**Kick-off: small screw moulding machine for thermoplastics**

A start-up is opening local workshops that will mould its polypropylene end cap, and wants its first machines in users' hands this season. We need a floor-standing screw moulding machine that one person can run. We expect to build 12 a year.

**What it must do**
- Rated shot: 40 g of polypropylene, delivered within 25 s.
- First product: the start-up's cap, 62 mm across, 20 mm high, with 6 mm walls, about 30 g. The drawing is fixed.
- Pellets arrive in five-litre bottles, 155 mm across and 310 mm tall, with a 48/41 neck. The bottle should serve as the store on the machine.
- The operator sets and watches the process on a 10-inch netbook (265 x 176 mm) with a mouse.

**Where it works**
- Floor space 1,450 x 700 mm; height 1,800 mm with a full bottle on. The cord and the netbook's adapter don't count.
- Mass up to 170 kg.
- The mould is handled standing, between 800 and 1,050 mm above the floor.
- One 230 V, 16 A socket; rated load 3 kW.
- Rooms may fall below freezing overnight.

**Loads and people**
- No daily hand force over 200 N.
- The control that brings the mould to the nozzle must survive a 250 N pull.
- The surface for emptying moulds carries 250 N, the one for the mouse 100 N.
- The hot barrel, the drive and live parts stay out of reach in normal work.

**Money and making**
- Works cost: aim for €7,000.
- The maker is a steel, machining and joinery workshop. It can harden and grind, but not nitride. There is no budget for moulds, dies or castings used only for this machine.

# The design

## What 40 g asks of the machine

Molten polypropylene weighs about 0.74 g/cm³, so 40 g is 54 cm³. The cavity covers 3,117 mm² (63 mm across, for a cap that shrinks to 62 mm). I plan for 50 bar while it fills, cut the motor at 75 bar, and let a burst plug open at 100 bar. The melt then pushes the mould apart with 16, 23 and 31 kN. The barrel is sized for 300 bar.

## Four choices that set the layout

| Question | Taken | Rejected | Why it loses |
|---|---|---|---|
| How the melt is pushed | screw that only turns | screw that also strokes | 54 cm³ over a 25 mm bore is a 110 mm stroke, with a second drive that pushes 14.7 kN at 300 bar |
| What holds the mould shut | a lock on the mould | the machine's own clamp | the clamp frame would carry 31 kN; now it carries 2 kN |
| How the screw gets more torque | change gearbox | one fixed ratio | 168 N m at second-gear speed takes a 2.4 kW motor, about 15 A: 3.5 kVA before any heater is on, against 3 kW |
| How the mould is pressed on | hand toggle | powered press | a second drive and its controls, against the €7,000 aim |

The barrel lies along the cabinet at 925 mm, which suits a standing operator. Two M16 tie rods run 125 mm to each side of its axis. The mould swings about the front rod: half a turn takes it from the nozzle to a place over the tray, 125 mm in front of the rod.

## Screw, barrel and torque

The screw has a 25 mm lead, 15 diameters of flight and a compression of about 2.1. At 122 rpm its 1.7 mm deep metering channel drags ½π²D²Nh·sinφ·cosφ, less the flight's width: about 2.7 cm³/s. That gives 20 s for 40 g and 15 s for the cap.

- **Needed:** 2 g/s at roughly 0.55 kJ/g is 1.1 kW. If the screw supplied all of it, that is 86 N m at 122 rpm.
- **Given:** 10.1 N m x 2 (belt) x 2.30 (second gear) x 38/15 (chain) x 0.88 = 103 N m. First gear gives 168 N m.
- **Screw:** the weakest section, a 16.6 mm neck behind the first flight, sees 187 MPa in shear at 168 N m.
- **Thrust:** 300 bar on the 25 mm bore is 14.7 kN. A 51207 thrust bearing takes it, because the outer rings of both ball bearings float by 0.3 mm.
- **Barrel:** its thinnest wall, at the 36 mm pilot, would see 86 MPa at 300 bar.

The feed section is grooved to grip pellets and cooled by a jacket, so they don't melt in the throat. The coolant is glycol because of the cold rooms. The hot barrel grows by about 1 mm, so a steady centres the nozzle head but lets it slide.

## A mould that locks itself

The aluminium cavity sits in a steel cup, with the core behind it. A lid and a lock bar swing over them; the bar drops behind a catch, and an M16 screw squeezes the stack with about 8 kN. With the ram's 2 kN this balances 32 bar on the cap. Above that the lock stretches, by an estimated 0.29 mm at cut-off. So I let the core enter the cavity's rim by 2 mm on a 2° taper. The gap there becomes 0.025 + 0.29 x tan 2° = 0.035 mm. Polypropylene can flash from about 0.03 mm, so the core's play there must come down as far as its heat growth allows.

At 100 bar the lock bar bends to about 440 MPa at its screw (31 kN between hub and catch; 62 mm wide less the 16 mm hole, 20 mm thick). Mild steel would yield, so bar and catch are 42CrMo4, tempered to 30 HRC.

## Pressing by hand

The mould's nozzle seat is 14.7 mm across. If melt crept over all of it at 100 bar, it would push with 1.7 kN, so the ram presses with 2 kN. A 26 mm crank and 90 mm links move the ram 52 mm and stop 3° past centre, where the toggle holds itself. A polyurethane tip, squeezed by 1.5 mm, sets the force. The crosshead must be set with the barrel hot: set cold, the barrel's 1 mm of growth would raise 2 kN to about 3.3 kN. The peak is 7.7 N m on the crank; at 126 mm that is about 60 N on the knob, before friction.

A 250 N pull bends the 10 mm lever to 250 x 160 / 98.2 = 407 MPa where it leaves its post. It is therefore 42CrMo4 too. Each rod post, a 30 x 30 x 3 tube, sees 1,000 N x 93 mm / 2,657 mm³ = 35 MPa above the frame.

## Making twelve a year

No dedicated mould or die pays at this volume, so shapes start as tube, plate, bar or board.

| Pieces | Material | Process and what it asks |
|---|---|---|
| Base, upper and end frames | S235 tube | sawn, drilled, welded; rivet nuts where walls are thin |
| Casing covers, deck, tray | S235 sheet | laser, simple folds |
| Casing back plate | aluminium 5052 | laser; saves about 6.5 kg against steel |
| Equipment plate, heat shield, floor guard, baffle | aluminium 5052 | laser; left unpainted |
| Screw, barrel, feed section | 42CrMo4 | turned, hardened, ground; screw root in steps |
| Spindle; bearing housing | 42CrMo4; C45 | turned; bearing seats ground |
| Mould arm, links, cranks | S355 plate | cut; bores machined |
| Cavity and core | aluminium 7075-T6 | turned |
| Steady, jacket, nose shield | stainless 304 | laser or turned |
| Hood, panels, shelves | MDF | routed or sawn, glued |
| Chain slipper, bottle adapter | acetal | turned |

Motor, gearbox, belt, chain, bearings, band heaters, melt pressure sensor, burst plug and most electrics are bought.

## Keeping heat, coolant and mains apart

Most electrics stand on a plate in the cabinet, with tank, pump and radiator beyond a splash wall; the plate has drains on their side. Heater and sensor leads drop through separate grommets in the heat shield. The pressure sensor's steel capillary leads to a transmitter on the cool plate. Two hoses run to the jacket. A sheet guard keeps the chain and its oil off the switchgear.

## Assembly and service

1. Weld the frames; fit the motor on four jack bolts, then the equipment plate.
2. Build gearbox, spindle, chain and casing into the upper frame; bolt it on and loop the belt over.
3. Insert the screw; slide feed section, barrel and nozzle head over it; set on the hood and the feed tube.
4. Thread mould arm and toggle on the rods; add the end frame.
5. Fit tray, panels and bottle.

The jack bolts tension the belt and an eccentric slipper the chain. The rear panels unscrew. A plugged hole in the bearing housing reaches the set screw that holds the screw. To draw the screw out, barrel and feed section come off first, as its key doesn't pass their bore.

## Check against the brief

| Target | Verdict |
|---|---|
| 40 g in 25 s | to be tested; 20 s estimated |
| The 30 g cap | missed by the draft, otherwise to be tested: a cavity cut at 62 mm would give a cap about 1 mm small, so cavity and core are cut 1.6% larger than the cap: 63 / 1.016 = 62.0 mm. The shrinkage, an estimate, is to be checked on trial caps, with filling and surface. Draft narrows the closed end to 60.6 mm and thickens the side wall to 6.7 mm: the buyer must allow this, or the draft must shrink |
| 1,450 x 700 x 1,800 mm | met: 1,280 x 660 x 1,594 mm, with the mould in mid-swing |
| 170 kg | to be weighed; estimate 130 kg, more with pellets and netbook |
| Mould at 800 to 1,050 mm | met at both ends of the swing, 925 mm; missed between them, where the handle rises to about 1,200 mm, and as the mould is opened, where the lock lever's end passes about 1,110 mm and the lid's pin about 1,075 mm. An axis at 800 mm would still leave the handle at 1,075 mm, so I ask the buyer: may the hand pass at about 1,200 mm in mid-swing, and at 1,110 mm as the mould is opened? |
| Bottle as store; netbook and mouse | met for their places: 48/41 threaded adapter; shelves of 324 x 240 and 176 x 170 mm. The netbook's control software isn't shown and must be written |
| 16 A socket | to be tested: with the barrel heaters off, motor 9 A, head heater 1 A and the rest under 1 A fit, but the motor draws an estimated 55 A for a moment at each start. A type B breaker may trip from 48 A, so the start must be softened or the buyer asked for type C |
| 3 kW | met by calculation: motor, all heaters and the rest would take up to 3.7 kVA, so the controller keeps all three 400 W barrel heaters off while the motor runs: 3.7 - 1.2 = 2.5 kVA; whether the barrel stays hot enough is to be tested |
| Freezing rooms | not shown: the glycol's share must suit the lowest room temperature, which the buyer is to name |
| 200 N by hand | to be tested; the lock screw needs most, about 155 N |
| 250 N on the press lever | met by calculation, if the lever is bought tempered to 30 HRC: 407 MPa against a yield of about 750 MPa |
| Tray 250 N | to be tested; lips at 36 MPa, but the flat floor may dish, and would then need a rib |
| Mouse shelf 100 N | met: 7.6 MPa in the board, against 23 MPa for 9 mm MDF |
| Barrel, drive, live parts out of reach | missed at the nozzle's hot tip and at the nose shield, which is screwed to the hot head: both stay open; met elsewhere by hood, baffle, casing and floor guard |
| €7,000 | not costed, and due before release; served by hand pressing, stock sections, bought drive parts and no dedicated moulds or dies |

**Weak spots that stay open**
- With the motor off, only the stretched lock holds pressure, so the cap's 6 mm walls can sink. If trial caps do, the controller must keep the screw pressing while they set.
- 10 kN at 75 bar covers 13 cm². Any larger mould needs a shut-off like this one.
- The screw's root rises in seven steps, and neither screw nor barrel is nitrided; wear is to be watched.
**What I don't accept**
- Nozzle tip and mould are open to the hand, and no switch tells whether the mould is in place. Switches must let the motor run only with a guard shut round both and the mould pressed on, and the hot tip and nose shield must be covered while the mould is away.

**Open points**
- The model that follows has no such guard, switches or nozzle cover. To be worked out: how the guard clears the mould's half turn and the press lever, where the switches sit, and what covers tip and nose shield as the mould leaves.
- Guard, switches and nozzle cover hold up its release, and so do the costing and the buyer's answers on draft, handling height, breaker and room temperature.

design.py (build123d, millimetres) builds the pieces and their assembly, and ends with product, the parts list, where each made piece names the folder of its shop programs. Its other words: bodies: what moves as one, the first standing still; joins: how the copies of a body hold; joints: a tree, each at 0 in the pose drawn; after: joints that move first; holds_by: the pair that keeps a setting, or hand, or load; loose: taken away before the rest moves; stops: copies that meet at the end of a range; loops: pins that close a linkage; couples: gears, screws, belts and cables; followers: pushed along until they touch; springs: their two ends; cables: drawn only; order: each copy with the way it comes from, and how far; show: about six seconds of the product at work; comes_out: pulls right out; beside: lies by the product; yearly: how many are made in a year; spec: the ratings, loads, sizes and flows of such a product; turn: leaves its place by turning; drives: what moves each axis; tools: tool points with their payload; unit: two parts of one bought reducer or screw. Part 1 of 5:

FILE: design.py
"""Small screw moulding machine on a cabinet: 25 mm screw, 40 g shot, swing-in mould pressed by a hand toggle."""
import functools
from math import asin, atan2, cos, degrees, hypot, pi, radians, sin, sqrt, tan

from build123d import *


# ---- Sizes ---------------------------------------------------------------------------------------------------------
# Cabinet
LENGTH, HALF = 1080, 153
BASE, BASE_WALL, BASE_TOP = 40, 2, 110  # square tube of the base frame
LEG_HALF, LEG_MITRE, CAP_T = 215, 25, 2
FOOT_Y, FOOT_D, PAD_H, FOOT_PLATE_T = 203, 64, 34, 12
FLAT_W, FLAT_H, FLAT_WALL = 40, 20, 2  # tube of the posts and the top frame
CABINET_TOP, PANEL_T, TRIM, TRIM_T = 500, 4, 20, 1.5
MID_X = 555  # the middle posts and cross tubes
DECK_X, DECK_HALF, DECK_T = (574, 1046), 146, 2
DECK_SCREW_X, DECK_SCREW_Y = (600, 813, 1026), 128
DECK_GROMMETS = [(1005, -88), (1005, 88)]
HOLD_X, END_BOLT_Y = (75, 505), 89  # bolts of the upper frame and of the end frame
BACK_SCREW_X, BACK_SCREW_Z = (32, MID_X, LENGTH - 32), (150, 440)
GLAND_AT = (975, 165)
GUARD_X, GUARD_HALF, GUARD_T, GUARD_VENT_X = (42, 588), 120, 1.5, (120, 303)

# Upper frame and drive casing
AXIS_Z, ROD_Y = 925, 125  # barrel axis; tie rods and frame tubes to each side of it
FRAME, FRAME_WALL, FRAME_X, FRAME_TOP, POST_TOP = 30, 3, 10, 832, 950
SIDE_X, SIDE_Z = (FRAME_X + 1, 536), (524, 808)
SERVICE_SCREW_Z = (560, 770)  # the rear side panel comes off, for belt and gearbox
PLATE_T, CASING_GAP, COVER_T = 8, 40, 1.5
CASING_HALF, CASING_Z, CASING_KNEE, FACET = 157, (508, 1019), 967, 43  # FACET: slope of the shoulders, casing and hood alike
TOP_SCREW_Y, COVER_SCREW_Z, FLOOR_SCREW_Y = (-87, -29, 29, 87), (530, 945), (-120, 120)
SPACERS = [(-112, 935), (112, 935), (-88, 548), (88, 548)]
BREAKER_Z, BREAKER, BREAKER_NOSE, BREAKER_RAIL_Y = (750, 873), (36, 58, 82), 45, -100  # modular breakers, DIN 43880
PILOT_Z, STOP_CUT = 593, (28, 52)
PLATE_GROMMET = (-90, 625)
CHAIN_GUARD_Y, CHAIN_GUARD_KNEE = -86, 720  # upright from below the slipper, so that the chain clears it at the slipper's full throw
CHAIN_GUARD_PATH = [(-56, CASING_Z[0] + 1), (CHAIN_GUARD_Y, CHAIN_GUARD_KNEE), (CHAIN_GUARD_Y, AXIS_Z), (-76, CASING_Z[1] - 1)]
BULKHEAD_TOP, BULKHEAD_T = 864, 1.5
SHIELD_X, SHIELD_HALF, SHIELD_T, SHIELD_SCREW_X = (30, 532), 132, 1.5, (100, 515)
SHIELD_GROMMETS = [(500, 58), (500, -58)]  # heater leads; sensor leads
SMALL_GROMMETS = [(196, -98), (196, 98), (137, 92), (262, 88)]  # two hoses; the feed section's leads; the heaters' supply
LEVER_OPENING = ((72, 136), (-50, 16))  # passes the gear lever's knob
BAFFLE, BAFFLE_SCREW_R = [(136, 837), (136, 879), (107, 879), (107, 969), (66, 1009)], 39  # one half, 5 inside the hood
NOSE_FLOOR_HALF, NOSE_FLOOR_Z, NOSE_FLOOR_KNEE, NOSE_FLOOR_END, NOSE_FLOOR_SCREW = 52, (838, 866.5, 883), 600, 632, (30, 850)

# Drive, all under covers
MOTOR_X, MOTOR_H, MOTOR_FEET = 422, 90, [(x, y) for x in (-56, -181) for y in (-70, 70)]  # IEC frame 90L
JACK_X, JACK_Y = (215, 392), 95
BELT_X, PULLEY_D, BELT_C = 445, (112, 224), 378.45  # B 1250 belt
CHAIN_X, CHAIN_PITCH, CHAIN_ROLLER, CHAIN_LINKS, TEETH, CHAIN_C = -15, 12.7, 8.51, 70, (15, 38), 272.25  # 08B-1
GEAR_RATIO, GEAR_FOOT_X, GEAR_FOOT_Y, GEAR_BOLTS_R = 2.3, 380, 60, 45  # second gear
TOWER_X, TOWER_UP, KNOB_AT = 112, 85, (-22, -92, 183)
SLIPPER_D, SLIPPER_T, SLIPPER_OFF, SLIPPER_AT = 60, 25, 16, (-25.5, 740)  # inside the chain's loop, on its slack run
GEAR_Z = AXIS_Z - CHAIN_C
MOTOR_Z = GEAR_Z - BELT_C

# Injection unit; stations along the barrel
HOUSING_D, HOUSING_END, PILOT_D, BOLT_R, SEAT = 110, 110, 74, 47, 0.015  # SEAT: interference of the inner rings, and play of the outer ones
REAR_BEARING, THRUST_BEARING, FRONT_BEARING = (30, 62, 16), (35, 62, 18), (45, 75, 16)  # 6206, 51207, 6009
REAR_X, THRUST_X, FRONT_X, SEAL_X, SPINDLE_X = 4, 44, 74, 93, (-36.5, 106)
RING_FLOAT, CIRCLIP, CIRCLIP_GROOVE, CIRCLIP_EDGE = 0.3, (2, 5.5, 7.3, 8.1, 2.5), (65, 2.15), 4.5  # DIN 472 62 x 2: thickness, width, lug, gap and plier hole
SHANK_D, SHANK_X, SCREW_D, BORE_D, LEAD, FLIGHT = 22, 40, 24.85, 25, 25, 3
ROOT_D, ZONE_X, RUN_OUT, NECK_CONE, SCREW_END = (17, 21.6), (122, 247, 397, 506), 8, 4, 516  # feed, compression and metering zones
THROAT_X, THROAT_FLOOR, FEED_D, FEED_FLANGE, FEED_END = 144, 20, 70, 124, 242
JACKET_X, JACKET_D, ORING_X, WATER_X = (166, 231), 86, (172, 220), (180, 212)
BARREL_X, BARREL_D, HEAD_D, HEAD_END, NOZZLE_X, NOZZLE_R = (208, 528), 60, 44, 634, 646, 10
HEATER_X, HEATER_L, HEAD_HEATER_X = (252, 340, 428), 70, 566
PROBE_X, FEED_PROBE_X, SPANNER_X, BARREL_PILOT = (331, 419), 150, 503, (36, 9)
PORT_X, PORT_COLLAR, SENSOR_REACH, MELT_D, NOZZLE_SEAT_X = 554, 20, 46, 10, 609
PORT, PORT_SEAT_D, PORT_THREAD = [(8, 11), (12.5, 16)], 12, (14, 1.5)  # M14 x 1.5 melt pressure port with a 45 degree seat: diameters, and how far from the axis each ends
NOSE_FLATS, NOSE_T, NOSE_SCREW_R = 108, 1.5, 18
STEADY_T, STEADY_HALF, STEADY_BOLT_Y, STEADY_HOLE = 5, 62, 40, 8  # its wide bolt holes let the nozzle be centred

# Hood: x, half width, top of the side band, crown
HOOD = [(FRAME_X + 0.5, 142, 977, 1021), (440, 104, 960, 1018), (630, 52, 942, 974)]
BOARD_T, DOOR_END, LEDGE_Z, LEDGE_FALL, LEDGE_END, CHIN_Z = 6, 208, 902, 0.06, 535, 890
HANDLE_X, HANDLE_Z, HANDLE_PITCH = 115, 937, 160
MAGNET, MAGNET_AT, LEFT_MAGNET_X, STOP_HALF, SKIRT_SCREW_X, SKIRT_SCREW_Z = (10, 3), 82, 35, 8, (60, 490), 820

# Hopper
TUBE, TUBE_WALL, TUBE_TOP = 30, 2, 1264
HOLDER, HOLDER_T, STRIP_T, HOLDER_SCREWS = (76, 70), 3, 2.5, [(x, y) for x in (-29, 29) for y in (-27, 27)]
GATE_W, GATE_T, GATE_TRAVEL, PELLET_D = 37, 2, 28, 25
DETENT_X, DETENT_HOLE, PLUNGER, DETENT_BALL, DETENT_LIFT = -33, 2, (4, 9), 2.5, 0.8
SOCKET_PLAY, TUBE_SCREW_UP, SPOT_FACE_D, SPOT_FACE_OUT = 1, 4, 12, 21  # the tube screw's spot face, and how far it lies before the axis
ADAPTER_D, ADAPTER_H, ADAPTER_FLOOR, ADAPTER_SCREW_R = 56, 25, 5, 17.5
NECK_D, NECK_ROOT, NECK_BORE, NECK_L, NECK_BEAD = 48, 45, 41, 13, (52, 2)  # the 48/41 neck of five-litre bottles
NECK_LEAD, NECK_STARTS, NECK_GROOVE, NECK_PLAY, NECK_RELIEF_D = 9, 3, 2, 0.2, 48.6
BOTTLE_D, BOTTLE_NECK, BOTTLE_SHOULDER, BOTTLE_H, BOTTLE_RIBS, PELLET_LEVEL = 155, 23, 93, 309, 12, 239

# Clamp frame, tray and shelves
SLIM, SLIM_WALL, END_X, END_TOP, END_FOOT_T = 25, 2.5, 1062.5, 945, 6
RAIL_Z, END_BAR_Z, RAIL_END_T = 747, (720, 922.5), 8
TRAY_X, TRAY_Y, TRAY_Z, TRAY_T, TRAY_LIP, CHEEK_T = (540, 1075), (-390, -141), 728, 2, 28, 4
TRAY_HOLD_AT = (960, -210)  # under the laptop shelf; with the buffer's hole it takes the screws that hold the tray on the mill
CHEEK_SCREW_Z, FAN_SCREW_Z = (745, 785), (792, 890)
FAN, FAN_T, FAN_PITCH, FAN_Y, FAN_Z = 80, 15, 71.5, -249, (785, 926)
LAPTOP_SHELF_X, LAPTOP_SHELF_T = (748, 1072), 12
MOUSE_SHELF, MOUSE_SHELF_T, SHELF_STRIP_T, SHELF_SCREW_Y = (176, 170), 9, 3, 69
LAMP_PLATE_SCREW_Y, LAMP_SCREWS = (32, 92), [(44, 975), (92, 975), (68, 1066)]
LAPTOP, LAPTOP_AT, LID_TILT = (265, 176, 18), (916, -298), 22
REST_TOP, REST_W, REST_T, BUFFER_AT, DRIFT, DRIFT_AT = 769, 40, 3, (708, -322), (10, 40), (683, -350)

# Tie rods and toggle
ROD_X, NUT_T, THIN_NUT_T, WASHER_T = (518, 1098), 14.8, 8, 3
GUIDE_X, GUIDE_D, TAIL_D, TAIL_COLLAR, STOP_SLEEVE_D = (600, 847), 22, 28, (32, 20), 30
GUIDE_STEP_X, SLIDE_BUSHES, SPRING_SEAT_T = 735, [(GUIDE_D, 25, 25), (20, 23, 20)], 2  # bushes: bore, outside, length, ISO 3547
SPRING_WIRE, SPRING_D, SPRING_COILS, SPRING_FREE = 2, 24.4, 14, 132  # 47 N with the mould back, 90 N on the nozzle
REST_SLEEVE_X, GUIDE_BAR_T, GUIDE_BAR_H = (666, 730), 10, 32
PIVOT_X, CROSSHEAD = 1010, (40, 280, 25)
CRANK_R, CRANK_T, CRANK_W, LINK_L, LINK_T, PIN_D, SHAFT_D, PLAY = 26, 10, 22, 90, 6, 8, 12, 0.6
PIN_END_D, RAM_END_D, CROSS_PIN_D = 6, 12, 4
TIGHT, GROUND_TIGHT = 0.04, 0.028  # interference of turned and of ground pins in reamed holes
DOWEL_OVER, REAM_UNDER = 0.008, 0.02  # dowels are m6, and their holes get the stock dowel reamer
CRANK_START, CRANK_TURN = -12, 171  # it ends 3 degrees past centre
STOP_PIN_R, STOP_PIN_D, TAIL_W, CROSS_PIN_ANGLE = 44, 6, 14, 45  # the lower crank's tail swings between two pins
LEVER_POST_R, LEVER_POST_ANGLE, LEVER_POST_D, LEVER_Z, LEVER_ANGLE, LEVER_D = 46, 150, 20, 962, -13.5, 10
LEVER_RUN = (118, 50, 33, 42)  # straight, bend radius, bend angle, straight
RAM_D, BUSH_X, YOKE, TIP_D, TIP_T = 14, (816, 870), (20, 24), 22, 12
SQUEEZE, OVERRUN = 1.5, 2  # the tip's squeeze gives 2 kN on the nozzle; the slide's stop lies beyond the nozzle

# Mould arm; across it, sizes count from the front rod
CUP_X, CUP_D, HUB_D, EAR_Y, EAR_Z = (684, 730), 100, 48, -203, (-50, 20)
MOULD_D, MOULD_STEP_D, MOULD_STEP, PARTING, SEAT_DEEP = 80, 70, 8, 32, 3
CAP_D, CAP_H, CAP_WALL, SPRUE_D, VENT = 63, 20.3, 6.1, (4, 5.2), (6, 0.04)  # the hot cap; it shrinks by 1.6% to 62 x 20 x 6, 30 g of polypropylene
CAP_DRAFT, SHUT_OFF, SHUT_OFF_PLAY, SHUT_OFF_LEAD = 2, 2, 0.05, 0.5  # the core enters the cavity's rim, and seals there when the melt stretches the lock
CORE_PLAY, CORE_DRAW, CORE_DRAFT, CORE_LEAD, CORE_LAND, PARTING_LAND, FLASH_WAY = 0.3, 32, 5, (3, 15), 5, (72, 1.5), 30  # lead-in: length and angle
EJECTOR_HEAD, EJECTOR_D, EJECTOR_END, EJECTOR_TRAVEL, EJECTOR_WELL, CORE_HANDLE_Z = (20, 4), 8, 10, 8, 14, 8
LID_T, LID_D, BAR_T, BAR_W, BAR_END, LID_OPEN, LID_STOP_R = 8, 92, 20, 24, -201, 110, 34
BELLY_W, BELLY_FLAT, BELLY_Y = 62, 30, (-45, -173)  # the lock bar is widest at its screw
JOURNAL_D, SLEEVE_D, CATCH_W, CATCH_HOOK, CATCH_SCREW_Z = 34, 30, 25, (14, 10), (-21, -39)  # hook: overlap and thickness
CATCH_LEAD, CATCH_RELIEF = (6, 2), 4  # the hook's lead-in: length and rise; the radius at its root
LOCK_HEAD, LOCK_TIP_D, LOCK_ANGLE, LOCK_TURN, LOCK_RANGE = (26, 21), 10, 195, 90, 360
LOCK_LEVER_D, LOCK_LEVER_UP, LOCK_LEVER_L, LOCK_LEVER_RUN = 9, 13.5, 105, (70, 40, 15, 22)  # the straight arm; the bent one: straight, bend radius, bend angle, straight
BRACKET_X, BRACKET_T, BRACKET_DROP, BRACKET_END, BRACKET_SCREW_X, BRACKET_SCREW_Z = (679, 727), 4, -22, -267, (693, 715), -4
GRIP_X, GRIP_D, REST_BOLT_X = 689, 18, 715

# Electrics and cooling, on a plate in the cabinet
EQUIPMENT_X, EQUIPMENT_HALF, EQUIPMENT_T = (590, 1030), 130, 5
BOARD, BOARD_HOLES, BOARD_AT, BOARD_UP = (130, 90), [(-60, -40), (6, -40), (60, -40), (-60, 40), (60, 40)], (950, -62), 10
PORT_IN, OUTPUT_PORTS, SENSOR_PORTS, USB_PORT, FAN_PORT, PRESSURE_PORT = (61, 41), range(-30, 31, 10), (-24, -4, 16, 36), 12, -18, -30  # terminals along its edges
SUPPLY_AT, CONTACTOR_AT, TERMINALS_AT, EARTH_AT = (950, 40), (825, 70), (765, 76), (765, -90)
CAPACITORS_AT = [(765, -5), (765, -55)]  # the motor's run and start capacitors
BASE_EARTH_AT, PLATE_EARTH_AT, FEED_EARTH_X = (490, 128), (-70, 585), 137
COVER_EARTH_AT, STUD_FLANGE, STUD_L = (-12, 680), 0.8, 8  # inside the casing's front
RELAYS_AT, TANK_AT, PUMP_AT, RADIATOR_AT = [(825, -98), (825, -48), (825, 2)], (649, -70), (682, 20), (655, 85)
TRANSMITTER_AT, TRANSMITTER = (935, 110), (38, 100)  # the melt pressure sensor's housing, far from the barrel's heat
WALL_X, WALL_H, WALL_FOOT, WALL_SCREW_Y, DRAINS = 722, 190, 18, 90, [(635, 40), (706, -100), (706, -30)]  # between coolant and mains

# Worked out from the sizes above
PITCH = {3: 0.5, 4: 0.7, 5: 0.8, 6: 1, 8: 1.25, 10: 1.5, 12: 1.75, 16: 2}
CLEAR = {3: 3.4, 4: 4.5, 5: 5.5, 6: 6.6, 8: 9, 10: 11, 12: 13.5, 16: 16.5}
RIVET_NUT, SUNK = {4: (6, 10.5, 4.5), 5: (7, 12.5, 5.5), 6: (9, 14.5, 6.5)}, 0.5  # hole, length and thread length; the head's countersink
SOCKET, CAP_HOLE = {8: 18, 10: 24}, 14  # holes that pass a socket spanner, and an M8 cap screw's head
BASE_Z, RAIL_Y, POST_Y = BASE_TOP - BASE / 2, HALF - BASE / 2, HALF - PANEL_T - FLAT_H / 2
PANEL_TOP, DECK_TOP, EQUIPMENT_TOP = CABINET_TOP - FLAT_H, CABINET_TOP + DECK_T, BASE_TOP + EQUIPMENT_T
POST_X = (PANEL_T + FLAT_W / 2, MID_X, LENGTH - PANEL_T - FLAT_W / 2)
SILL_Z, HEAD_Z, FRAME_HALF = CABINET_TOP + FRAME / 2, FRAME_TOP - FRAME / 2, ROD_Y + FRAME / 2
SILL_X, MID_FACES, END_FACES = FRAME_X + FRAME, (MID_X - FRAME / 2, MID_X + FRAME / 2), (END_X - SLIM / 2, END_X + SLIM / 2)
PLATE_X = FRAME_X - PLATE_T
BACK_X = PLATE_X - CASING_GAP - PLATE_T
CASING_X, CASING_W, EDGE_X = (BACK_X + FRAME_X) / 2, FRAME_X - BACK_X, (BACK_X + PLATE_T / 2, PLATE_X + PLATE_T / 2)
SHOULDER_L = (CASING_Z[1] - CASING_KNEE) / sin(radians(FACET))
CROWN_HALF = CASING_HALF - SHOULDER_L * cos(radians(FACET))
MOTOR_FOOT_Z, TRAY_TOP, END_FOOT_TOP = MOTOR_Z - MOTOR_H, TRAY_Z + TRAY_T, CABINET_TOP + END_FOOT_T
TUBE_Z, GATE_Z = AXIS_Z + THROAT_FLOOR, TUBE_TOP + HOLDER_T
ADAPTER_Z = GATE_Z + STRIP_T + HOLDER_T
MOUTH_UP = ADAPTER_H - NECK_L
LID_X = CUP_X[1] + 0.5  # the core stands so far out of its cup
BAR_X = LID_X + LID_T + 1.5
HOOK_X = BAR_X + BAR_T + 0.1
HUB_END, LOCK_X, CATCH_Y = HOOK_X + CATCH_HOOK[1], BAR_X + BAR_T + 2, EAR_Y + CATCH_W / 2
MOULD_TRAVEL = CUP_X[0] + SEAT_DEEP - NOZZLE_X
SLEEVE_X, SLEEVE_END = CUP_X[0] - 9, GUIDE_X[1] - WASHER_T
SLIDE_BUSH_X = (SLEEVE_X + 0.5, SLEEVE_END - 0.5 - SLIDE_BUSHES[1][2])
SPRING_X = (GUIDE_STEP_X + SPRING_SEAT_T, SLIDE_BUSH_X[1])
STOP_SLEEVE_END = SLEEVE_X - MOULD_TRAVEL - OVERRUN - 0.05
CRANK_UP = CROSSHEAD[2] / 2 + PLAY
LINK_UP = CRANK_UP + CRANK_T + PLAY
CRANK_PIN = (PIVOT_X + CRANK_R * cos(radians(CRANK_START)), CRANK_R * sin(radians(CRANK_START)))
YOKE_X = CRANK_PIN[0] - sqrt(LINK_L ** 2 - CRANK_PIN[1] ** 2)
STROKE = YOKE_X - (PIVOT_X - CRANK_R - LINK_L)
TIP_X = LOCK_X + LOCK_HEAD[1] - MOULD_TRAVEL + STROKE - SQUEEZE
RAM_X = TIP_X + TIP_T + 6.8
UP, DOWN, RIGHT, LEFT, BACK, FRONT = (0, 0, 1), (0, 0, -1), (1, 0, 0), (-1, 0, 0), (0, 1, 0), (0, -1, 0)
SIDES = (-1, 1)
ON_END = (Align.CENTER, Align.CENTER, Align.MIN)


# ---- Features that many pieces share -------------------------------------------------------------------------------
def at(x, y, z, way=UP, across=None):
    """A place whose z points along way."""
    return Plane((x, y, z), x_dir=across or (BACK if abs(way[0]) > 0.9 else RIGHT), z_dir=way).location


def axial(x, y=0, z=AXIS_Z):
    """A place whose z runs along the barrel; its x points to the back and its y up."""
    return at(x, y, z, RIGHT)


def polar(r, angle):
    return r * cos(radians(angle)), r * sin(radians(angle))


def ring_of(r, count, first):
    return [polar(r, first + k * 360 / count) for k in range(count)]


def rounds(points, way, d, length, mode=Mode.ADD):
    with Locations(*[Plane(p, z_dir=way) for p in points]):
        Cylinder(d / 2, length, align=ON_END, mode=mode)


def holes(points, way, d, depth):
    rounds(points, way, d, depth, Mode.SUBTRACT)


def tapped(points, way, d, depth):
    """Blind tapped holes, drilled three pitches deeper than the thread."""
    holes(points, way, d, depth)
    holes(points, way, round(d - PITCH[d] + 0.01, 1), depth + 3 * PITCH[d])


def rivet_holes(points, way, d, wall):
    """Countersunk holes for rivet nuts, through one wall of a tube."""
    with Locations(*[Plane(p, z_dir=-Vector(way)) for p in points]):
        CounterSinkHole(RIVET_NUT[d][0] / 2, RIVET_NUT[d][0] / 2 + SUNK, wall + 1, 90)


def wall_bolts(points, way, size, d, access):
    """Bolt holes through one wall of a tube, with a hole for the socket in the wall opposite."""
    holes(points, way, CLEAR[d], size)
    holes([Vector(p) + Vector(way) * size / 2 for p in points], way, access, size)


def block(x, y, z, mode=Mode.ADD, r=0):
    """A block between pairs of coordinates; r rounds its upright edges."""
    with BuildSketch(Plane.XY.offset(min(z))) as outline:
        with Locations((sum(x) / 2, sum(y) / 2)):
            RectangleRounded(abs(x[1] - x[0]), abs(y[1] - y[0]), r) if r else Rectangle(abs(x[1] - x[0]), abs(y[1] - y[0]))
    extrude(outline.sketch, abs(z[1] - z[0]), mode=mode)


def both(half):
    return -half, half


def outline(corners, r=0, plane=Plane.XY):
    """A closed outline; a corner is (x, y), or (x, y, its own radius)."""
    with BuildSketch(plane) as sketch:
        turning = sum(a[0] * b[1] - a[1] * b[0] for a, b in zip(corners, corners[1:] + corners[:1]))
        Polygon(*[c[:2] for c in (corners if turning > 0 else corners[::-1])], align=None)
        for c in corners:
            if radius := (c[2] if len(c) > 2 else r):
                fillet(sketch.vertices().sort_by_distance((c[0], c[1], 0))[0], radius)
    return sketch.sketch


def rectangle(x, y):
    return [(x[0], y[0]), (x[1], y[0]), (x[1], y[1]), (x[0], y[1])]


def through(points, d):
    """Holes through a plate that lies on z = 0."""
    holes([(*p, -1) for p in points], UP, d, 80)


def turned(outside, inside=(), chamfer=0.5):
    """Revolves steps (d, from, to) and cones (d, from, to, end d) about z, and breaks the square outer corners."""
    run = lambda steps: [p for s in steps for p in ((s[0] / 2, s[1]), ((s[3] if len(s) > 3 else s[0]) / 2, s[2]))]
    points = run(outside) + (run(inside) or [(0, outside[0][1]), (0, outside[-1][2])])[::-1]
    points = [Vector(p) for p, q in zip(points, points[1:] + points[:1]) if p != q]
    corners = []
    for a, p, b in zip(points[-1:] + points, points, points[1:] + points[:1]):
        u, v = p - a, b - p
        square = abs(u.dot(v)) < 1e-9 and u.cross(v).Z > 0 and p.X > 0 and min(u.length, v.length) > 2.4 * chamfer > 0
        corners += [p - u.normalized() * chamfer, p + v.normalized() * chamfer] if square else [p]
    revolve(outline([(c.X, c.Y) for c in corners], plane=Plane.XZ), Axis.Z)


def tube(axis, w, h, wall, start, end):
    """Hollow section along an axis, w along the next one."""
    with BuildSketch({"X": Plane.YZ, "Y": Plane.ZX, "Z": Plane.XY}[axis].offset(start)) as section:
        RectangleRounded(w, h, 1.5 * wall)
        RectangleRounded(w - 2 * wall, h - 2 * wall, 0.5 * wall, mode=Mode.SUBTRACT)
    extrude(section.sketch, end - start)


def mitre(point, normal):
    split(bisect_by=Plane(point, z_dir=normal), keep=Keep.BOTTOM)


def folded(path, t, width):
    """Sheet along x whose outside follows path in y and z, the metal on its left; bends have an inside radius of t."""
    path = [Vector(p) for p in path]
    left = [(b - a).normalized().rotate(Axis.Z, 90) for a, b in zip(path, path[1:])]
    inner = [p + (m + n) * (t / (1 + m.dot(n))) for p, m, n in zip(path, left[:1] + left, left + left[-1:])]
    turns = [0] + [1 if m.cross(n).Z > 0 else -1 for m, n in zip(left, left[1:])] + [0]
    corners = [(p.X, p.Y, {0: 0, 1: 2 * t, -1: t}[k]) for p, k in zip(path, turns)] + [(p.X, p.Y, {0: 0, 1: t, -1: 2 * t}[k]) for p, k in zip(inner, turns)][::-1]
    extrude(outline(corners, plane=Plane.YZ.offset(width[0])), width[1] - width[0], dir=RIGHT)


def keyseat(r, width, depth, span, side=1):
    """A round-ended keyseat on the +y or -y side of a shaft along z."""
    with BuildSketch(Plane((0, side * (r - depth), sum(span) / 2), x_dir=UP, z_dir=(0, side, 0))) as slot:
        SlotOverall(span[1] - span[0], width)
    extrude(slot.sketch, depth + 1, mode=Mode.SUBTRACT)


# ---- Base and cabinet ----------------------------------------------------------------------------------------------
EQUIPMENT_SCREWS = [(x, s * (EQUIPMENT_HALF - 7)) for x in (EQUIPMENT_X[0] + 12, EQUIPMENT_X[1] - 12) for s in SIDES]
JACKS = [(x, s * JACK_Y) for x in JACK_X for s in SIDES]
MOTOR_BOLTS = [(MOTOR_X + x, y) for x, y in MOTOR_FEET]
DECK_SCREWS = [(x, s * DECK_SCREW_Y) for x in DECK_SCREW_X for s in SIDES]


def make_base_rail(side):
    with BuildPart() as rail:
        tube("X", BASE, BASE, BASE_WALL, BASE, LENGTH - BASE)
        rivet_holes([(x, y - side * RAIL_Y, BASE / 2) for x, y in EQUIPMENT_SCREWS if y * side > 0], DOWN, 5, BASE_WALL)
        if side > 0:
            rivet_holes([(BASE_EARTH_AT[0], BASE_EARTH_AT[1] - RAIL_Y, BASE / 2)], DOWN, 4, BASE_WALL)
    return rail.part


def make_leg():
    with BuildPart() as leg:
        tube("Y", BASE, BASE, BASE_WALL, -LEG_HALF - BASE, LEG_HALF + BASE)
        for s in SIDES:
            mitre((0, s * LEG_HALF, 0), (0, s * cos(radians(LEG_MITRE)), sin(radians(LEG_MITRE))))
        holes([(0, s * FOOT_Y, -BASE / 2) for s in SIDES], UP, CLEAR[12], BASE_WALL + 1)
    return leg.part


def make_leg_cap():
    with BuildPart() as cap:
        extrude(outline(rectangle(both(BASE / 2 - 1), both(BASE / 2 + 1)), 4), CAP_T)
    return cap.part


def make_foot_plate():
    with BuildPart() as plate:
        extrude(outline(rectangle(both(BASE / 2 - 4), both(BASE / 2 - 2)), 3), FOOT_PLATE_T)
        through([(0, 0)], 12)
    return plate.part


def make_motor_bearer():
    with BuildPart() as bearer:
        tube("Y", BASE, BASE, BASE_WALL, *both(HALF - BASE))
        wall_bolts([(0, s * JACK_Y, BASE / 2) for s in SIDES], DOWN, BASE, 10, SOCKET[10])
    return bearer.part


def make_front_post():
    with BuildPart() as post:
        tube("Z", FLAT_W, FLAT_H, FLAT_WALL, 0, PANEL_TOP - BASE_TOP)
    return post.part


def make_rear_post():
    with BuildPart() as post:
        add(make_front_post())
        rivet_holes([(BACK_SCREW_X[0] - POST_X[0], FLAT_H / 2, z - BASE_TOP) for z in BACK_SCREW_Z], FRONT, 4, FLAT_WALL)
    return post.part


def make_top_rail(side):
    with BuildPart() as rail:
        tube("X", FLAT_W, FLAT_H, FLAT_WALL, 0, LENGTH)
        mitre((FLAT_W / 2, 0, 0), (-1, -side, 0))
        mitre((LENGTH - FLAT_W / 2, 0, 0), (1, -side, 0))
        rivet_holes([(x, side * (DECK_SCREW_Y - RAIL_Y), FLAT_H / 2) for x in DECK_SCREW_X], DOWN, 4, FLAT_WALL)
        wall_bolts([(x, side * (ROD_Y - RAIL_Y), FLAT_H / 2) for x in HOLD_X], DOWN, FLAT_H, 8, SOCKET[8])
    return rail.part


def make_top_end(bolted):
    with BuildPart() as end:
        tube("Y", FLAT_H, FLAT_W, FLAT_WALL, -HALF, HALF)
        for s in SIDES:
            mitre((0, s * RAIL_Y, 0), (-1, s, 0))
        if bolted:
            wall_bolts([(END_X - LENGTH + FLAT_W / 2, s * END_BOLT_Y, FLAT_H / 2) for s in SIDES], DOWN, FLAT_H, 8, SOCKET[8])
    return end.part


def make_top_tie():
    with BuildPart() as tie:
        tube("Y", FLAT_H, FLAT_W, FLAT_WALL, *both(HALF - FLAT_W))
    return tie.part


def make_deck():
    with BuildPart() as deck:
        extrude(outline(rectangle(DECK_X, both(DECK_HALF)), 3), DECK_T)
        through(DECK_SCREWS, CLEAR[4])
        through(DECK_GROMMETS, 20)
    return deck.part


def make_cabinet_front():
    with BuildPart() as panel:
        extrude(outline(rectangle((PANEL_T, LENGTH - PANEL_T), (0, PANEL_TOP - BASE_TOP))), PANEL_T)
    return panel.part


BACK_SCREWS = [(x + (BACK_SCREW_X[0] - POST_X[0]) * (x == MID_X), z) for x in BACK_SCREW_X for z in BACK_SCREW_Z]


def make_cabinet_back():
    with BuildPart() as panel:
        extrude(outline(rectangle((TRIM, LENGTH - TRIM), (0, PANEL_TOP - BASE_TOP))), PANEL_T)
        through([(x, z - BASE_TOP) for x, z in BACK_SCREWS], CLEAR[4])
        through([(GLAND_AT[0], GLAND_AT[1] - BASE_TOP)], 16.5)
        with BuildSketch():  # vents for motor and radiator
            with Locations((150, 165), (RADIATOR_AT[0], 95)):
                with GridLocations(1, 20, 1, 6):
                    SlotOverall(120, 8)
        extrude(amount=PANEL_T, mode=Mode.SUBTRACT)
    return panel.part


def make_cabinet_end():
    with BuildPart() as panel:
        extrude(outline(rectangle(both(HALF), (0, PANEL_TOP - BASE_TOP))), PANEL_T)
    return panel.part


def make_corner_trim():
    with BuildPart() as trim:
        extrude(outline([(0, 0), (TRIM, 0), (TRIM, TRIM_T), (TRIM_T, TRIM_T), (TRIM_T, TRIM), (0, TRIM)]), PANEL_TOP - BASE_TOP)
    return trim.part


def make_floor_guard():  # keeps hands from the belt, and lets the motor's air in
    with BuildPart() as guard:
        extrude(outline(rectangle(GUARD_X, both(GUARD_HALF)), 4), GUARD_T)
        through(JACKS, CLEAR[10])
        with BuildSketch():
            with Locations(*[(x, 0) for x in GUARD_VENT_X]):
                with GridLocations(1, 20, 1, 8):
                    SlotOverall(120, 8)
        extrude(amount=GUARD_T, mode=Mode.SUBTRACT)
    return guard.part


def make_motor_plate():
    with BuildPart() as plate:
        extrude(outline(rectangle((JACK_X[0] - 17, JACK_X[1] + 17), both(JACK_Y + 17)), 8), PLATE_T)
        through(JACKS, CLEAR[10])
        through(MOTOR_BOLTS, 8)
        extrude(outline(rectangle((JACK_X[0] + 14, JACK_X[1] - 14), both(48)), 12), PLATE_T, mode=Mode.SUBTRACT)
    return plate.part


def beside(centre, *offsets):
    return [(centre[0] + x, centre[1] + y) for x, y in offsets]


BOARD_POSTS = beside(BOARD_AT, *BOARD_HOLES)
UNIT_EARS = {"supply": [(-70, 0), (70, 0)], "relay": [(-23.8, 0), (23.8, 0)], "contactor": [(0, -36), (0, 36)], "terminals": [(0, -36), (0, 36)],
             "tank": [(-52, 0), (52, 0)], "pump": [(0, -30), (0, 30)], "radiator": [(-50, -30), (50, -30)], "transmitter": [(-62, 0), (62, 0)]}
UNIT_SCREWS = [p for kind, centres in (("supply", [SUPPLY_AT]), ("relay", RELAYS_AT), ("contactor", [CONTACTOR_AT]), ("terminals", [TERMINALS_AT]), ("tank", [TANK_AT]),
                                       ("pump", [PUMP_AT]), ("radiator", [RADIATOR_AT]), ("transmitter", [TRANSMITTER_AT])) for c in centres for p in beside(c, *UNIT_EARS[kind])]
EAR_T = 3
TRANSMITTER_UP = EAR_T + 1 + TRANSMITTER[0] / 2
WALL_PATH, WALL_SCREWS = [(WALL_X, WALL_H), (WALL_X, 0), (WALL_X + WALL_FOOT, 0)], [(WALL_X + WALL_FOOT - 7, s * WALL_SCREW_Y) for s in SIDES]


def make_equipment_plate():  # also the relays' heat sink
    with BuildPart() as plate:
        extrude(outline(rectangle(EQUIPMENT_X, both(EQUIPMENT_HALF)), 4), EQUIPMENT_T)
        through(EQUIPMENT_SCREWS, CLEAR[5])
        through(UNIT_SCREWS + WALL_SCREWS + [EARTH_AT], 4)
        through(DRAINS, 10)
        through(BOARD_POSTS, 3)
        through(CAPACITORS_AT, CLEAR[8])
    return plate.part


def make_splash_wall():  # x runs across the machine and y along it; a leak or spill stays on the tank's side and drains there
    with BuildPart() as wall:
        folded(WALL_PATH, SHIELD_T, both(EQUIPMENT_HALF))
        through([(y, x) for x, y in WALL_SCREWS], CLEAR[4])
    return wall.part


def make_controller_board():
    with BuildPart() as board:
        extrude(outline(rectangle(both(BOARD[0] / 2), both(BOARD[1] / 2))), 1.6)
        through(BOARD_HOLES, 3.2)
    return board.part


def make_board_cover():
    with BuildPart() as cover:
        extrude(outline(rectangle(both(BOARD[0] / 2 + 2), both(BOARD[1] / 2 + 2)), 4), 3)
        through(BOARD_HOLES, CLEAR[3])
    return cover.part


# ---- Upper frame and drive casing ----------------------------------------------------------------------------------
def make_sill():
    with BuildPart() as sill:
        tube("X", FRAME, FRAME, FRAME_WALL, SILL_X, MID_FACES[0])
        wall_bolts([(x, 0, -FRAME / 2) for x in HOLD_X], UP, FRAME, 8, CAP_HOLE)
    return sill.part


def make_head_rail(side):
    with BuildPart() as rail:
        tube("X", FRAME, FRAME, FRAME_WALL, SILL_X, MID_FACES[0])
        rivet_holes([(x, 0, FRAME / 2) for x in SHIELD_SCREW_X], DOWN, 4, FRAME_WALL)
        rivet_holes([(x, side * FRAME / 2, SKIRT_SCREW_Z - HEAD_Z) for x in SKIRT_SCREW_X], (0, -side, 0), 4, FRAME_WALL)
    return rail.part


SERVICE_SCREWS = [(x, z) for x in (FRAME_X + FRAME / 2, MID_X) for z in SERVICE_SCREW_Z]


def make_casing_post(front):
    with BuildPart() as post:
        tube("Z", FRAME, FRAME, FRAME_WALL, 0, FRAME_TOP - CABINET_TOP)
        if not front:
            rivet_holes([(0, FRAME / 2, z - CABINET_TOP) for z in SERVICE_SCREW_Z], FRONT, 4, FRAME_WALL)
    return post.part


def make_rod_post(front):
    with BuildPart() as post:
        tube("Z", FRAME, FRAME, FRAME_WALL, 0, POST_TOP - CABINET_TOP)
        holes([(-FRAME / 2, 0, AXIS_Z - CABINET_TOP)], RIGHT, CLEAR[16], FRAME)
        if front:
            rivet_holes([(-FRAME / 2, 0, z - CABINET_TOP) for z in CHEEK_SCREW_Z], RIGHT, 6, FRAME_WALL)
        else:
            rivet_holes([(0, FRAME / 2, z - CABINET_TOP) for z in SERVICE_SCREW_Z], FRONT, 4, FRAME_WALL)
    return post.part


def make_post_sleeve(length):  # takes the squeeze of the tie rod's nuts inside the post
    with BuildPart() as sleeve:
        turned([(length - 1, 0, length)], [(CLEAR[16], 0, length)], 0.3)
    return sleeve.part


def make_frame_tie():
    with BuildPart() as tie:
        tube("Y", FRAME, FRAME, FRAME_WALL, *both(ROD_Y - FRAME / 2))
    return tie.part


def make_steady_tie():
    with BuildPart() as tie:
        add(make_frame_tie())
        rivet_holes([(-FRAME / 2, s * STEADY_BOLT_Y, 0) for s in SIDES], RIGHT, 6, FRAME_WALL)
    return tie.part


def make_gearbox_bearer():
    with BuildPart() as bearer:
        add(make_frame_tie())
        wall_bolts([(0, s * GEAR_FOOT_Y, FRAME / 2) for s in SIDES], DOWN, FRAME, 8, SOCKET[8])
    return bearer.part


NOSE_FLOOR_X = MID_FACES[1] + BULKHEAD_T + SHIELD_T
NOSE_FLOOR_PATH = list(zip((NOSE_FLOOR_X, NOSE_FLOOR_X, NOSE_FLOOR_KNEE, NOSE_FLOOR_END), (NOSE_FLOOR_Z[0], NOSE_FLOOR_Z[1], *NOSE_FLOOR_Z[1:])))
NOSE_FLOOR_SCREWS = [(s * NOSE_FLOOR_SCREW[0], NOSE_FLOOR_SCREW[1]) for s in SIDES]


def make_nose_floor():  # x runs across the machine and y along it; keeps fingers from the head's heater
    with BuildPart() as floor:
        folded(NOSE_FLOOR_PATH, SHIELD_T, both(NOSE_FLOOR_HALF))
        holes([(y, NOSE_FLOOR_X, z) for y, z in NOSE_FLOOR_SCREWS], FRONT, CLEAR[4], SHIELD_T)
    return floor.part


def make_bulkhead():
    with BuildPart() as sheet:
        extrude(outline(rectangle(both(ROD_Y - FRAME / 2 + 8), (CABINET_TOP + FRAME - 8, BULKHEAD_TOP)), 3).moved(Pos(0, -CABINET_TOP)), BULKHEAD_T)
        for s in SIDES:  # round the clamp rails
            block((s * (ROD_Y - SLIM / 2 - 4), s * FRAME_HALF), (RAIL_Z - CABINET_TOP - SLIM / 2 - 4, RAIL_Z - CABINET_TOP + SLIM / 2 + 4), (0, BULKHEAD_T), Mode.SUBTRACT, 2)
        through([(y, z - CABINET_TOP) for y, z in NOSE_FLOOR_SCREWS], CLEAR[4])
    return sheet.part


def make_clamp_rail():
    with BuildPart() as rail:
        tube("X", SLIM, SLIM, SLIM_WALL, MID_FACES[1], END_FACES[0] - RAIL_END_T)
    return rail.part


def make_rail_end():
    with BuildPart() as plate:
        extrude(outline(rectangle(both(SLIM / 2), both(SLIM / 2)), 3), RAIL_END_T)
        through([(0, 0)], 8)
    return plate.part


HOUSING_BOLTS, FEED_BOLTS, GEAR_BOLTS = ring_of(BOLT_R, 4, 45), ring_of(BOLT_R, 6, 0), ring_of(GEAR_BOLTS_R, 4, 45)
RAIL_SCREW_UP, RAIL_GROOVE = 8, (-3, 3, 4)  # the groove behind each lip: where it starts, width, depth
BREAKER_RAIL_SCREWS = [(BREAKER_RAIL_Y, z + s * RAIL_SCREW_UP) for z in BREAKER_Z for s in SIDES]


def from_axis(points):
    return [(y, z - AXIS_Z) for y, z in points]


def make_back_plate():
    low, top = CASING_Z[0] - AXIS_Z, CASING_Z[1] - AXIS_Z
    half = [(CASING_HALF, low), (CASING_HALF, CASING_KNEE - AXIS_Z), (CROWN_HALF, top)]
    with BuildPart() as plate:
        extrude(outline(half + [(-y, z) for y, z in half[::-1]], 2), PLATE_T)
        through(from_axis(SPACERS), CLEAR[8])
        tapped([(y, top, PLATE_T / 2) for y in TOP_SCREW_Y], FRONT, 4, 8)
        tapped([(y, low, PLATE_T / 2) for y in FLOOR_SCREW_Y], BACK, 4, 8)
        for s in SIDES:
            tapped([(s * CASING_HALF, z - AXIS_Z, PLATE_T / 2) for z in COVER_SCREW_Z], (-s, 0, 0), 4, 8)
    return plate.part


def make_drive_plate():
    with BuildPart() as plate:
        add(make_back_plate())
        through([(0, 0)], PILOT_D)
        through([(0, -CHAIN_C)], 60)
        through(HOUSING_BOLTS + beside((0, -CHAIN_C), *GEAR_BOLTS), CLEAR[8])
        through(from_axis(BREAKER_RAIL_SCREWS), CLEAR[4])
        through(from_axis([SLIPPER_AT]), 8)
        through(from_axis([PLATE_GROMMET]), 25)
        through(from_axis([PLATE_EARTH_AT]), 4)
    return plate.part


def make_chain_guard():  # walls the chain and its oil off from the switchgear and its leads
    with BuildPart() as guard:
        folded(CHAIN_GUARD_PATH, COVER_T, (PLATE_X - CASING_GAP + 1, PLATE_X))
    return guard.part


def make_casing_spacer():
    with BuildPart() as spacer:
        turned([(16, 0, CASING_GAP)])
        through([(0, 0)], 8)
    return spacer.part


SHOULDER = Plane((CASING_X, -(CASING_HALF + CROWN_HALF) / 2, (CASING_KNEE + CASING_Z[1]) / 2), x_dir=RIGHT, z_dir=(0, -sin(radians(FACET)), cos(radians(FACET))))


COVER_KNEE = Vector(-CASING_HALF - COVER_T, CASING_KNEE + COVER_T * tan(radians(45 - FACET / 2)))
COVER_PATH = [tuple(p)[:2] for p in (COVER_KNEE + polar(SHOULDER_L + 0.3, FACET), COVER_KNEE, (COVER_KNEE.X, CASING_Z[0]))]
COVER_HOLES = [(x - CASING_X, z) for x in EDGE_X for z in COVER_SCREW_Z]


def make_casing_rear():
    with BuildPart() as cover:
        folded(COVER_PATH, COVER_T, both(CASING_W / 2))
        holes([(x, COVER_KNEE.X, z) for x, z in COVER_HOLES], BACK, CLEAR[4], COVER_T)
    return cover.part


def make_casing_front():
    with BuildPart() as cover:
        add(make_casing_rear())
        for z in BREAKER_Z:
            block(both(BREAKER[0] / 2 + 0.3), (-CASING_HALF - COVER_T, -CASING_HALF), (z - BREAKER_NOSE / 2 - 0.3, z + BREAKER_NOSE / 2 + 0.3), Mode.SUBTRACT)
        holes([(0, -CASING_HALF, PILOT_Z)], FRONT, 8.2, COVER_T)
        with Locations(Pos(-CASING_X, 0, 0) * SHOULDER.location):
            Box(*STOP_CUT, 4 * COVER_T, mode=Mode.SUBTRACT)
    return cover.part


def make_casing_top():
    with BuildPart() as cover:
        extrude(outline(rectangle(both(CASING_W / 2), both(CROWN_HALF - 0.5)), 1), COVER_T)
        through([(x - CASING_X, y) for x in EDGE_X for y in TOP_SCREW_Y], CLEAR[4])
    return cover.part


def make_casing_floor():
    with BuildPart() as cover:
        extrude(outline(rectangle(both(CASING_W / 2 - 0.5), both(CASING_HALF)), 1), COVER_T)
        through([(EDGE_X[0] - CASING_X, y) for y in FLOOR_SCREW_Y] + [(EDGE_X[1] - CASING_X, y) for y in FLOOR_SCREW_Y], CLEAR[4])
    return cover.part


def make_breaker_rail():  # the face and lips of a 35 mm top-hat rail, EN 60715
    with BuildPart() as rail:
        block(both(4), both(17.5), (0, CASING_GAP))
        for s in SIDES:
            block((RAIL_GROOVE[0], sum(RAIL_GROOVE[:2])), (s * (17.5 - RAIL_GROOVE[2]), s * 17.5), (0, CASING_GAP), Mode.SUBTRACT)
        tapped([(0, s * RAIL_SCREW_UP, CASING_GAP) for s in SIDES], DOWN, 4, 10)
    return rail.part


def make_chain_slipper():  # turned on its bolt, it takes up the chain's slack
    with BuildPart() as slipper:
        turned([(SLIPPER_D, 0, SLIPPER_T)])
        through([(SLIPPER_OFF, 0)], CLEAR[8])
    return slipper.part


def make_side_panel():
    with BuildPart() as panel:
        extrude(outline(rectangle(SIDE_X, (0, SIDE_Z[1] - SIDE_Z[0]))), PANEL_T)
    return panel.part


def make_service_panel():
    with BuildPart() as panel:
        extrude(outline(rectangle((SIDE_X[0], MID_FACES[1] - 1), (3, SIDE_Z[1] - CABINET_TOP))), PANEL_T)
        through([(x, z - CABINET_TOP) for x, z in SERVICE_SCREWS], CLEAR[4])
    return panel.part


def make_heat_shield():  # also shuts the drive bay off from the door
    with BuildPart() as shield:
        extrude(outline(rectangle(SHIELD_X, both(SHIELD_HALF)), 3), SHIELD_T)
        through([(x, s * ROD_Y) for x in SHIELD_SCREW_X for s in SIDES], CLEAR[4])
        through(SHIELD_GROMMETS, 30)
        through(SMALL_GROMMETS, 20)
        block(*LEVER_OPENING, (0, SHIELD_T), Mode.SUBTRACT, 6)
    return shield.part


BAFFLE_SCREWS = ring_of(BAFFLE_SCREW_R, 3, 30)


def make_door_baffle():  # on the cooling jacket's end; shuts barrel and heaters off from the door
    half = from_axis(BAFFLE)
    with BuildPart() as baffle:
        extrude(outline(half + [(-y, z) for y, z in half[::-1]], 3), SHIELD_T)
        through([(0, 0)], FEED_D + 0.5)
        through(BAFFLE_SCREWS, CLEAR[4])
    return baffle.part


# ---- Injection unit; z is the station along the barrel -------------------------------------------------------------
def thread(male, d, pitch, start, end):
    return {"male": male, "d": d, "pitch": pitch, "from": [0, 0, start], "to": [0, 0, end]}


BARREL_THREAD, HEAD_THREAD, RELIEF, NOZZLE_NOSE = 48, 40, 4, (13.5, 8)
HEAD_X, COLLAR_X, SPIGOT_X, PILOT_END = BARREL_X[1] - 20, THRUST_X + THRUST_BEARING[2], FRONT_X + FRONT_BEARING[2], BARREL_X[0] + BARREL_PILOT[1]
WHEEL_FACE, WHEEL_L = CHAIN_X + 3.6, 24
SPROCKET_KEY, SHANK_KEY, SHANK_SET_X = (-31.5, -11.5), (46, 102), 68  # both joints bear about 125 MPa in first gear, 168 N m
REAR_END, SPIGOT_D, SHANK_END, NOZZLE_COLLAR_X = REAR_X + REAR_BEARING[2], FRONT_BEARING[1] - 0.01, SPINDLE_X[1] + 0.5, HEAD_END + 0.5
CIRCLIP_X = REAR_X - RING_FLOAT - CIRCLIP_GROOVE[1]
HOUSING_X = CIRCLIP_X - CIRCLIP_EDGE

HOUSING_SEATS = [(REAR_BEARING[1] + SEAT, HOUSING_X, REAR_END), (FRONT_BEARING[1] + SEAT, FRONT_X - RING_FLOAT, HOUSING_END)]  # ground to H7; both rings float, and leave the thrust to the 51207
SPINDLE_SEATS = [(REAR_BEARING[0] + SEAT, REAR_X - 1, REAR_END), (THRUST_BEARING[0] + SEAT, REAR_END, COLLAR_X), (FRONT_BEARING[0] + SEAT, FRONT_X, SPINDLE_X[1])]  # ground to m5
SCREW_SEATS = [(SHANK_D - 0.02, SHANK_X, SHANK_END), (SCREW_D, SHANK_END, ZONE_X[0] - NECK_CONE), (SCREW_D, ZONE_X[0] + RUN_OUT, ZONE_X[3])]  # ground
FEED_BORES = [(BORE_D, SPINDLE_X[1] + 2, BARREL_X[0]), (BARREL_PILOT[0], BARREL_X[0], PILOT_END)]  # ground
BARREL_SEATS = [(BARREL_PILOT[0] - 0.02, BARREL_X[0], PILOT_END + 0.5), (BORE_D, BARREL_X[0], HEAD_X)]  # ground: the pilot centres the bore on the feed section's
FEED_GROOVES, FEED_GROOVE_R, SHANK_KEYWAY = (BORE_D + 3, 5), 0.8, (6, SHANK_D / 2 + 2.8)
PORT_WAYS, HEAD_PROBE_WAY, NOSE_SCREWS = (FRONT, LEFT), Vector(polar(1, 225)), ring_of(NOSE_SCREW_R, 3, 90)  # burst plug below, pressure sensor in front
FEED_THREADS = [thread(False, BARREL_THREAD, 2, PILOT_END + RELIEF, FEED_END)]
BARREL_THREADS = [thread(True, BARREL_THREAD, 2, PILOT_END + 0.5, FEED_END - RELIEF), thread(False, HEAD_THREAD, 2, HEAD_X + RELIEF, BARREL_X[1])]
HEAD_THREADS = [thread(True, HEAD_THREAD, 2, HEAD_X, BARREL_X[1] - RELIEF), thread(False, 16, 2, NOZZLE_SEAT_X + NOZZLE_NOSE[1] - 2, HEAD_END)]
NOZZLE_THREADS = [thread(True, 16, 2, NOZZLE_SEAT_X + NOZZLE_NOSE[1], NOZZLE_COLLAR_X - RELIEF)]


def make_bearing_housing():
    with BuildPart() as housing:
        turned([(PILOT_D - 0.4, HOUSING_X, FRAME_X), (HOUSING_D, FRAME_X, HOUSING_END)],
               [HOUSING_SEATS[0], (54, REAR_END, THRUST_X - 10), (42, THRUST_X - 10, THRUST_X), (THRUST_BEARING[1] + 0.1, THRUST_X, THRUST_X + 6), (67, THRUST_X + 6, HOUSING_SEATS[1][1]), HOUSING_SEATS[1]])
        with Locations((0, 0, CIRCLIP_X)):
            Cylinder(CIRCLIP_GROOVE[0] / 2, CIRCLIP_GROOVE[1], align=ON_END, mode=Mode.SUBTRACT)
        tapped([(*p, FRAME_X) for p in HOUSING_BOLTS], UP, 8, 16)
        tapped([(*p, HOUSING_END) for p in FEED_BOLTS], DOWN, 8, 18)
        holes([(HOUSING_D / 2, 0, SHANK_SET_X)], LEFT, 8, 12)  # plugged; the way to the shank's set screw, to pull the screw for cleaning
        holes([(HOUSING_D / 2, 0, SHANK_SET_X)], LEFT, 6.8, 24)
    return housing.part


def make_spindle():
    with BuildPart() as spindle:
        turned([(REAR_BEARING[0] - 0.03, SPINDLE_X[0], REAR_X - 1), *SPINDLE_SEATS[:2], (54, COLLAR_X, FRONT_X), SPINDLE_SEATS[2]],
               [(0, SPINDLE_X[0], SHANK_X), (SHANK_D, SHANK_X, SPINDLE_X[1])])
        for s in SIDES:
            keyseat(REAR_BEARING[0] / 2, 8, 4, (SPROCKET_KEY[0] - 4, SPROCKET_KEY[1] + 4), s)
        block(both(SHANK_KEYWAY[0] / 2), (0, SHANK_KEYWAY[1]), (SHANK_KEY[0] - 1, SPINDLE_X[1]), Mode.SUBTRACT)  # slotted keyway, DIN 6885
        holes([(27, 0, SHANK_SET_X)], LEFT, 6, 22)
    return spindle.part


def make_spindle_spacer():
    with BuildPart() as spacer:
        turned([(38, 0, REAR_X - WHEEL_FACE)], [(REAR_BEARING[0] + 0.2, 0, REAR_X - WHEEL_FACE)])
    return spacer.part


ROOT_STEPS = round((ZONE_X[2] - ZONE_X[1]) / LEAD) + 1
ROOT_STEP, ROOT_RELIEF = (ROOT_D[1] - ROOT_D[0]) / ROOT_STEPS, 0.4  # the root thickens turn by turn, not on a cone


@functools.cache
def channel_turn(root):
    with BuildPart(mode=Mode.PRIVATE) as turn:
        with BuildLine():
            Helix(LEAD, LEAD, SCREW_D / 2)
        with BuildSketch(Plane.XZ):
            Polygon(*rectangle((root / 2, SCREW_D / 2 + 1), (0, LEAD - FLIGHT)), align=None)
        sweep(is_frenet=True)
    return turn.part


def make_screw():  # hardened and ground, not nitrided
    start, end = ZONE_X[0] + RUN_OUT, ZONE_X[3]
    with BuildPart() as screw:
        turned([*SCREW_SEATS[:2], (SCREW_D, ZONE_X[0] - NECK_CONE, ZONE_X[0], ROOT_D[0] - ROOT_RELIEF), (ROOT_D[0] - ROOT_RELIEF, ZONE_X[0], start), SCREW_SEATS[2],
                (ROOT_D[1] - ROOT_RELIEF, end, SCREW_END, 11)], [(0, SHANK_X, SCREW_END - 3), (0, SCREW_END - 3, SCREW_END, 3.46)])
        for x in range(ZONE_X[0] - LEAD, end, LEAD):
            turn = channel_turn(min(max(ROOT_D[0] + ROOT_STEP * ((x - ZONE_X[1]) / LEAD + 1), ROOT_D[0]), ROOT_D[1])).moved(Location((0, 0, x), (0, 0, 90)))
            add(turn if x > ZONE_X[0] else split(turn, Plane.XY.offset(ZONE_X[0] + 1), mode=Mode.PRIVATE), mode=Mode.SUBTRACT, clean=False)
        keyseat(SHANK_D / 2, 6, 3.5, SHANK_KEY)
    return screw.part


TUBE_SOCKET = ((-TUBE / 2 - SOCKET_PLAY, TUBE / 2), both((TUBE + SOCKET_PLAY) / 2))
TUBE_SCREW_AT = (-SPOT_FACE_OUT, THROAT_FLOOR + TUBE_SCREW_UP, THROAT_X)


def make_feed_section():
    groove, r = 3.6, FEED_D / 2
    with BuildPart() as feed:
        turned([(SPIGOT_D, SPIGOT_X, HOUSING_END), (HOUSING_D, HOUSING_END, FEED_FLANGE), (FEED_D - 0.1, FEED_FLANGE, ORING_X[0] - groove / 2),
                (FEED_D - 5, ORING_X[0] - groove / 2, ORING_X[0] + groove / 2), (FEED_D - 0.1, ORING_X[0] + groove / 2, WATER_X[0]), (FEED_D - 10, *WATER_X),
                (FEED_D - 0.1, WATER_X[1], ORING_X[1] - groove / 2), (FEED_D - 5, ORING_X[1] - groove / 2, ORING_X[1] + groove / 2), (FEED_D - 0.1, ORING_X[1] + groove / 2, FEED_END)],
               [(67, SPIGOT_X, SEAL_X), (62, SEAL_X, SEAL_X + 8), (48, SEAL_X + 8, SPINDLE_X[1] + 2), *FEED_BORES,
                (BARREL_THREAD + 0.4, PILOT_END, PILOT_END + RELIEF), (BARREL_THREAD, PILOT_END + RELIEF, FEED_END)])
        holes([(*p, HOUSING_END) for p in FEED_BOLTS], UP, CLEAR[8], FEED_FLANGE - HOUSING_END)
        for w, h in (FEED_GROOVES, FEED_GROOVES[::-1]):  # four slotted grooves grip the pellets
            block(both(w / 2), both(h / 2), (ZONE_X[0] + RUN_OUT, BARREL_X[0]), Mode.SUBTRACT, FEED_GROOVE_R)
        extrude(outline(rectangle(*TUBE_SOCKET), 1.5 * TUBE_WALL + 0.1, Plane((0, THROAT_FLOOR, THROAT_X), x_dir=RIGHT, z_dir=BACK)), r, mode=Mode.SUBTRACT)
        holes([TUBE_SCREW_AT], LEFT, SPOT_FACE_D, r)
        holes([TUBE_SCREW_AT], RIGHT, 6, SPOT_FACE_OUT)  # its screw clamps the tube to the socket's back wall
        holes([(0, THROAT_FLOOR, THROAT_X)], FRONT, PELLET_D - 1, THROAT_FLOOR)
        tapped([(0, -r, FEED_PROBE_X)], BACK, 6, 10)
        tapped([(0, -r, FEED_EARTH_X)], BACK, 4, 9)
    return feed.part


JACKET_PORT_X, JACKET_SET_X = sum(WATER_X) / 2, JACKET_X[1] - 4.5
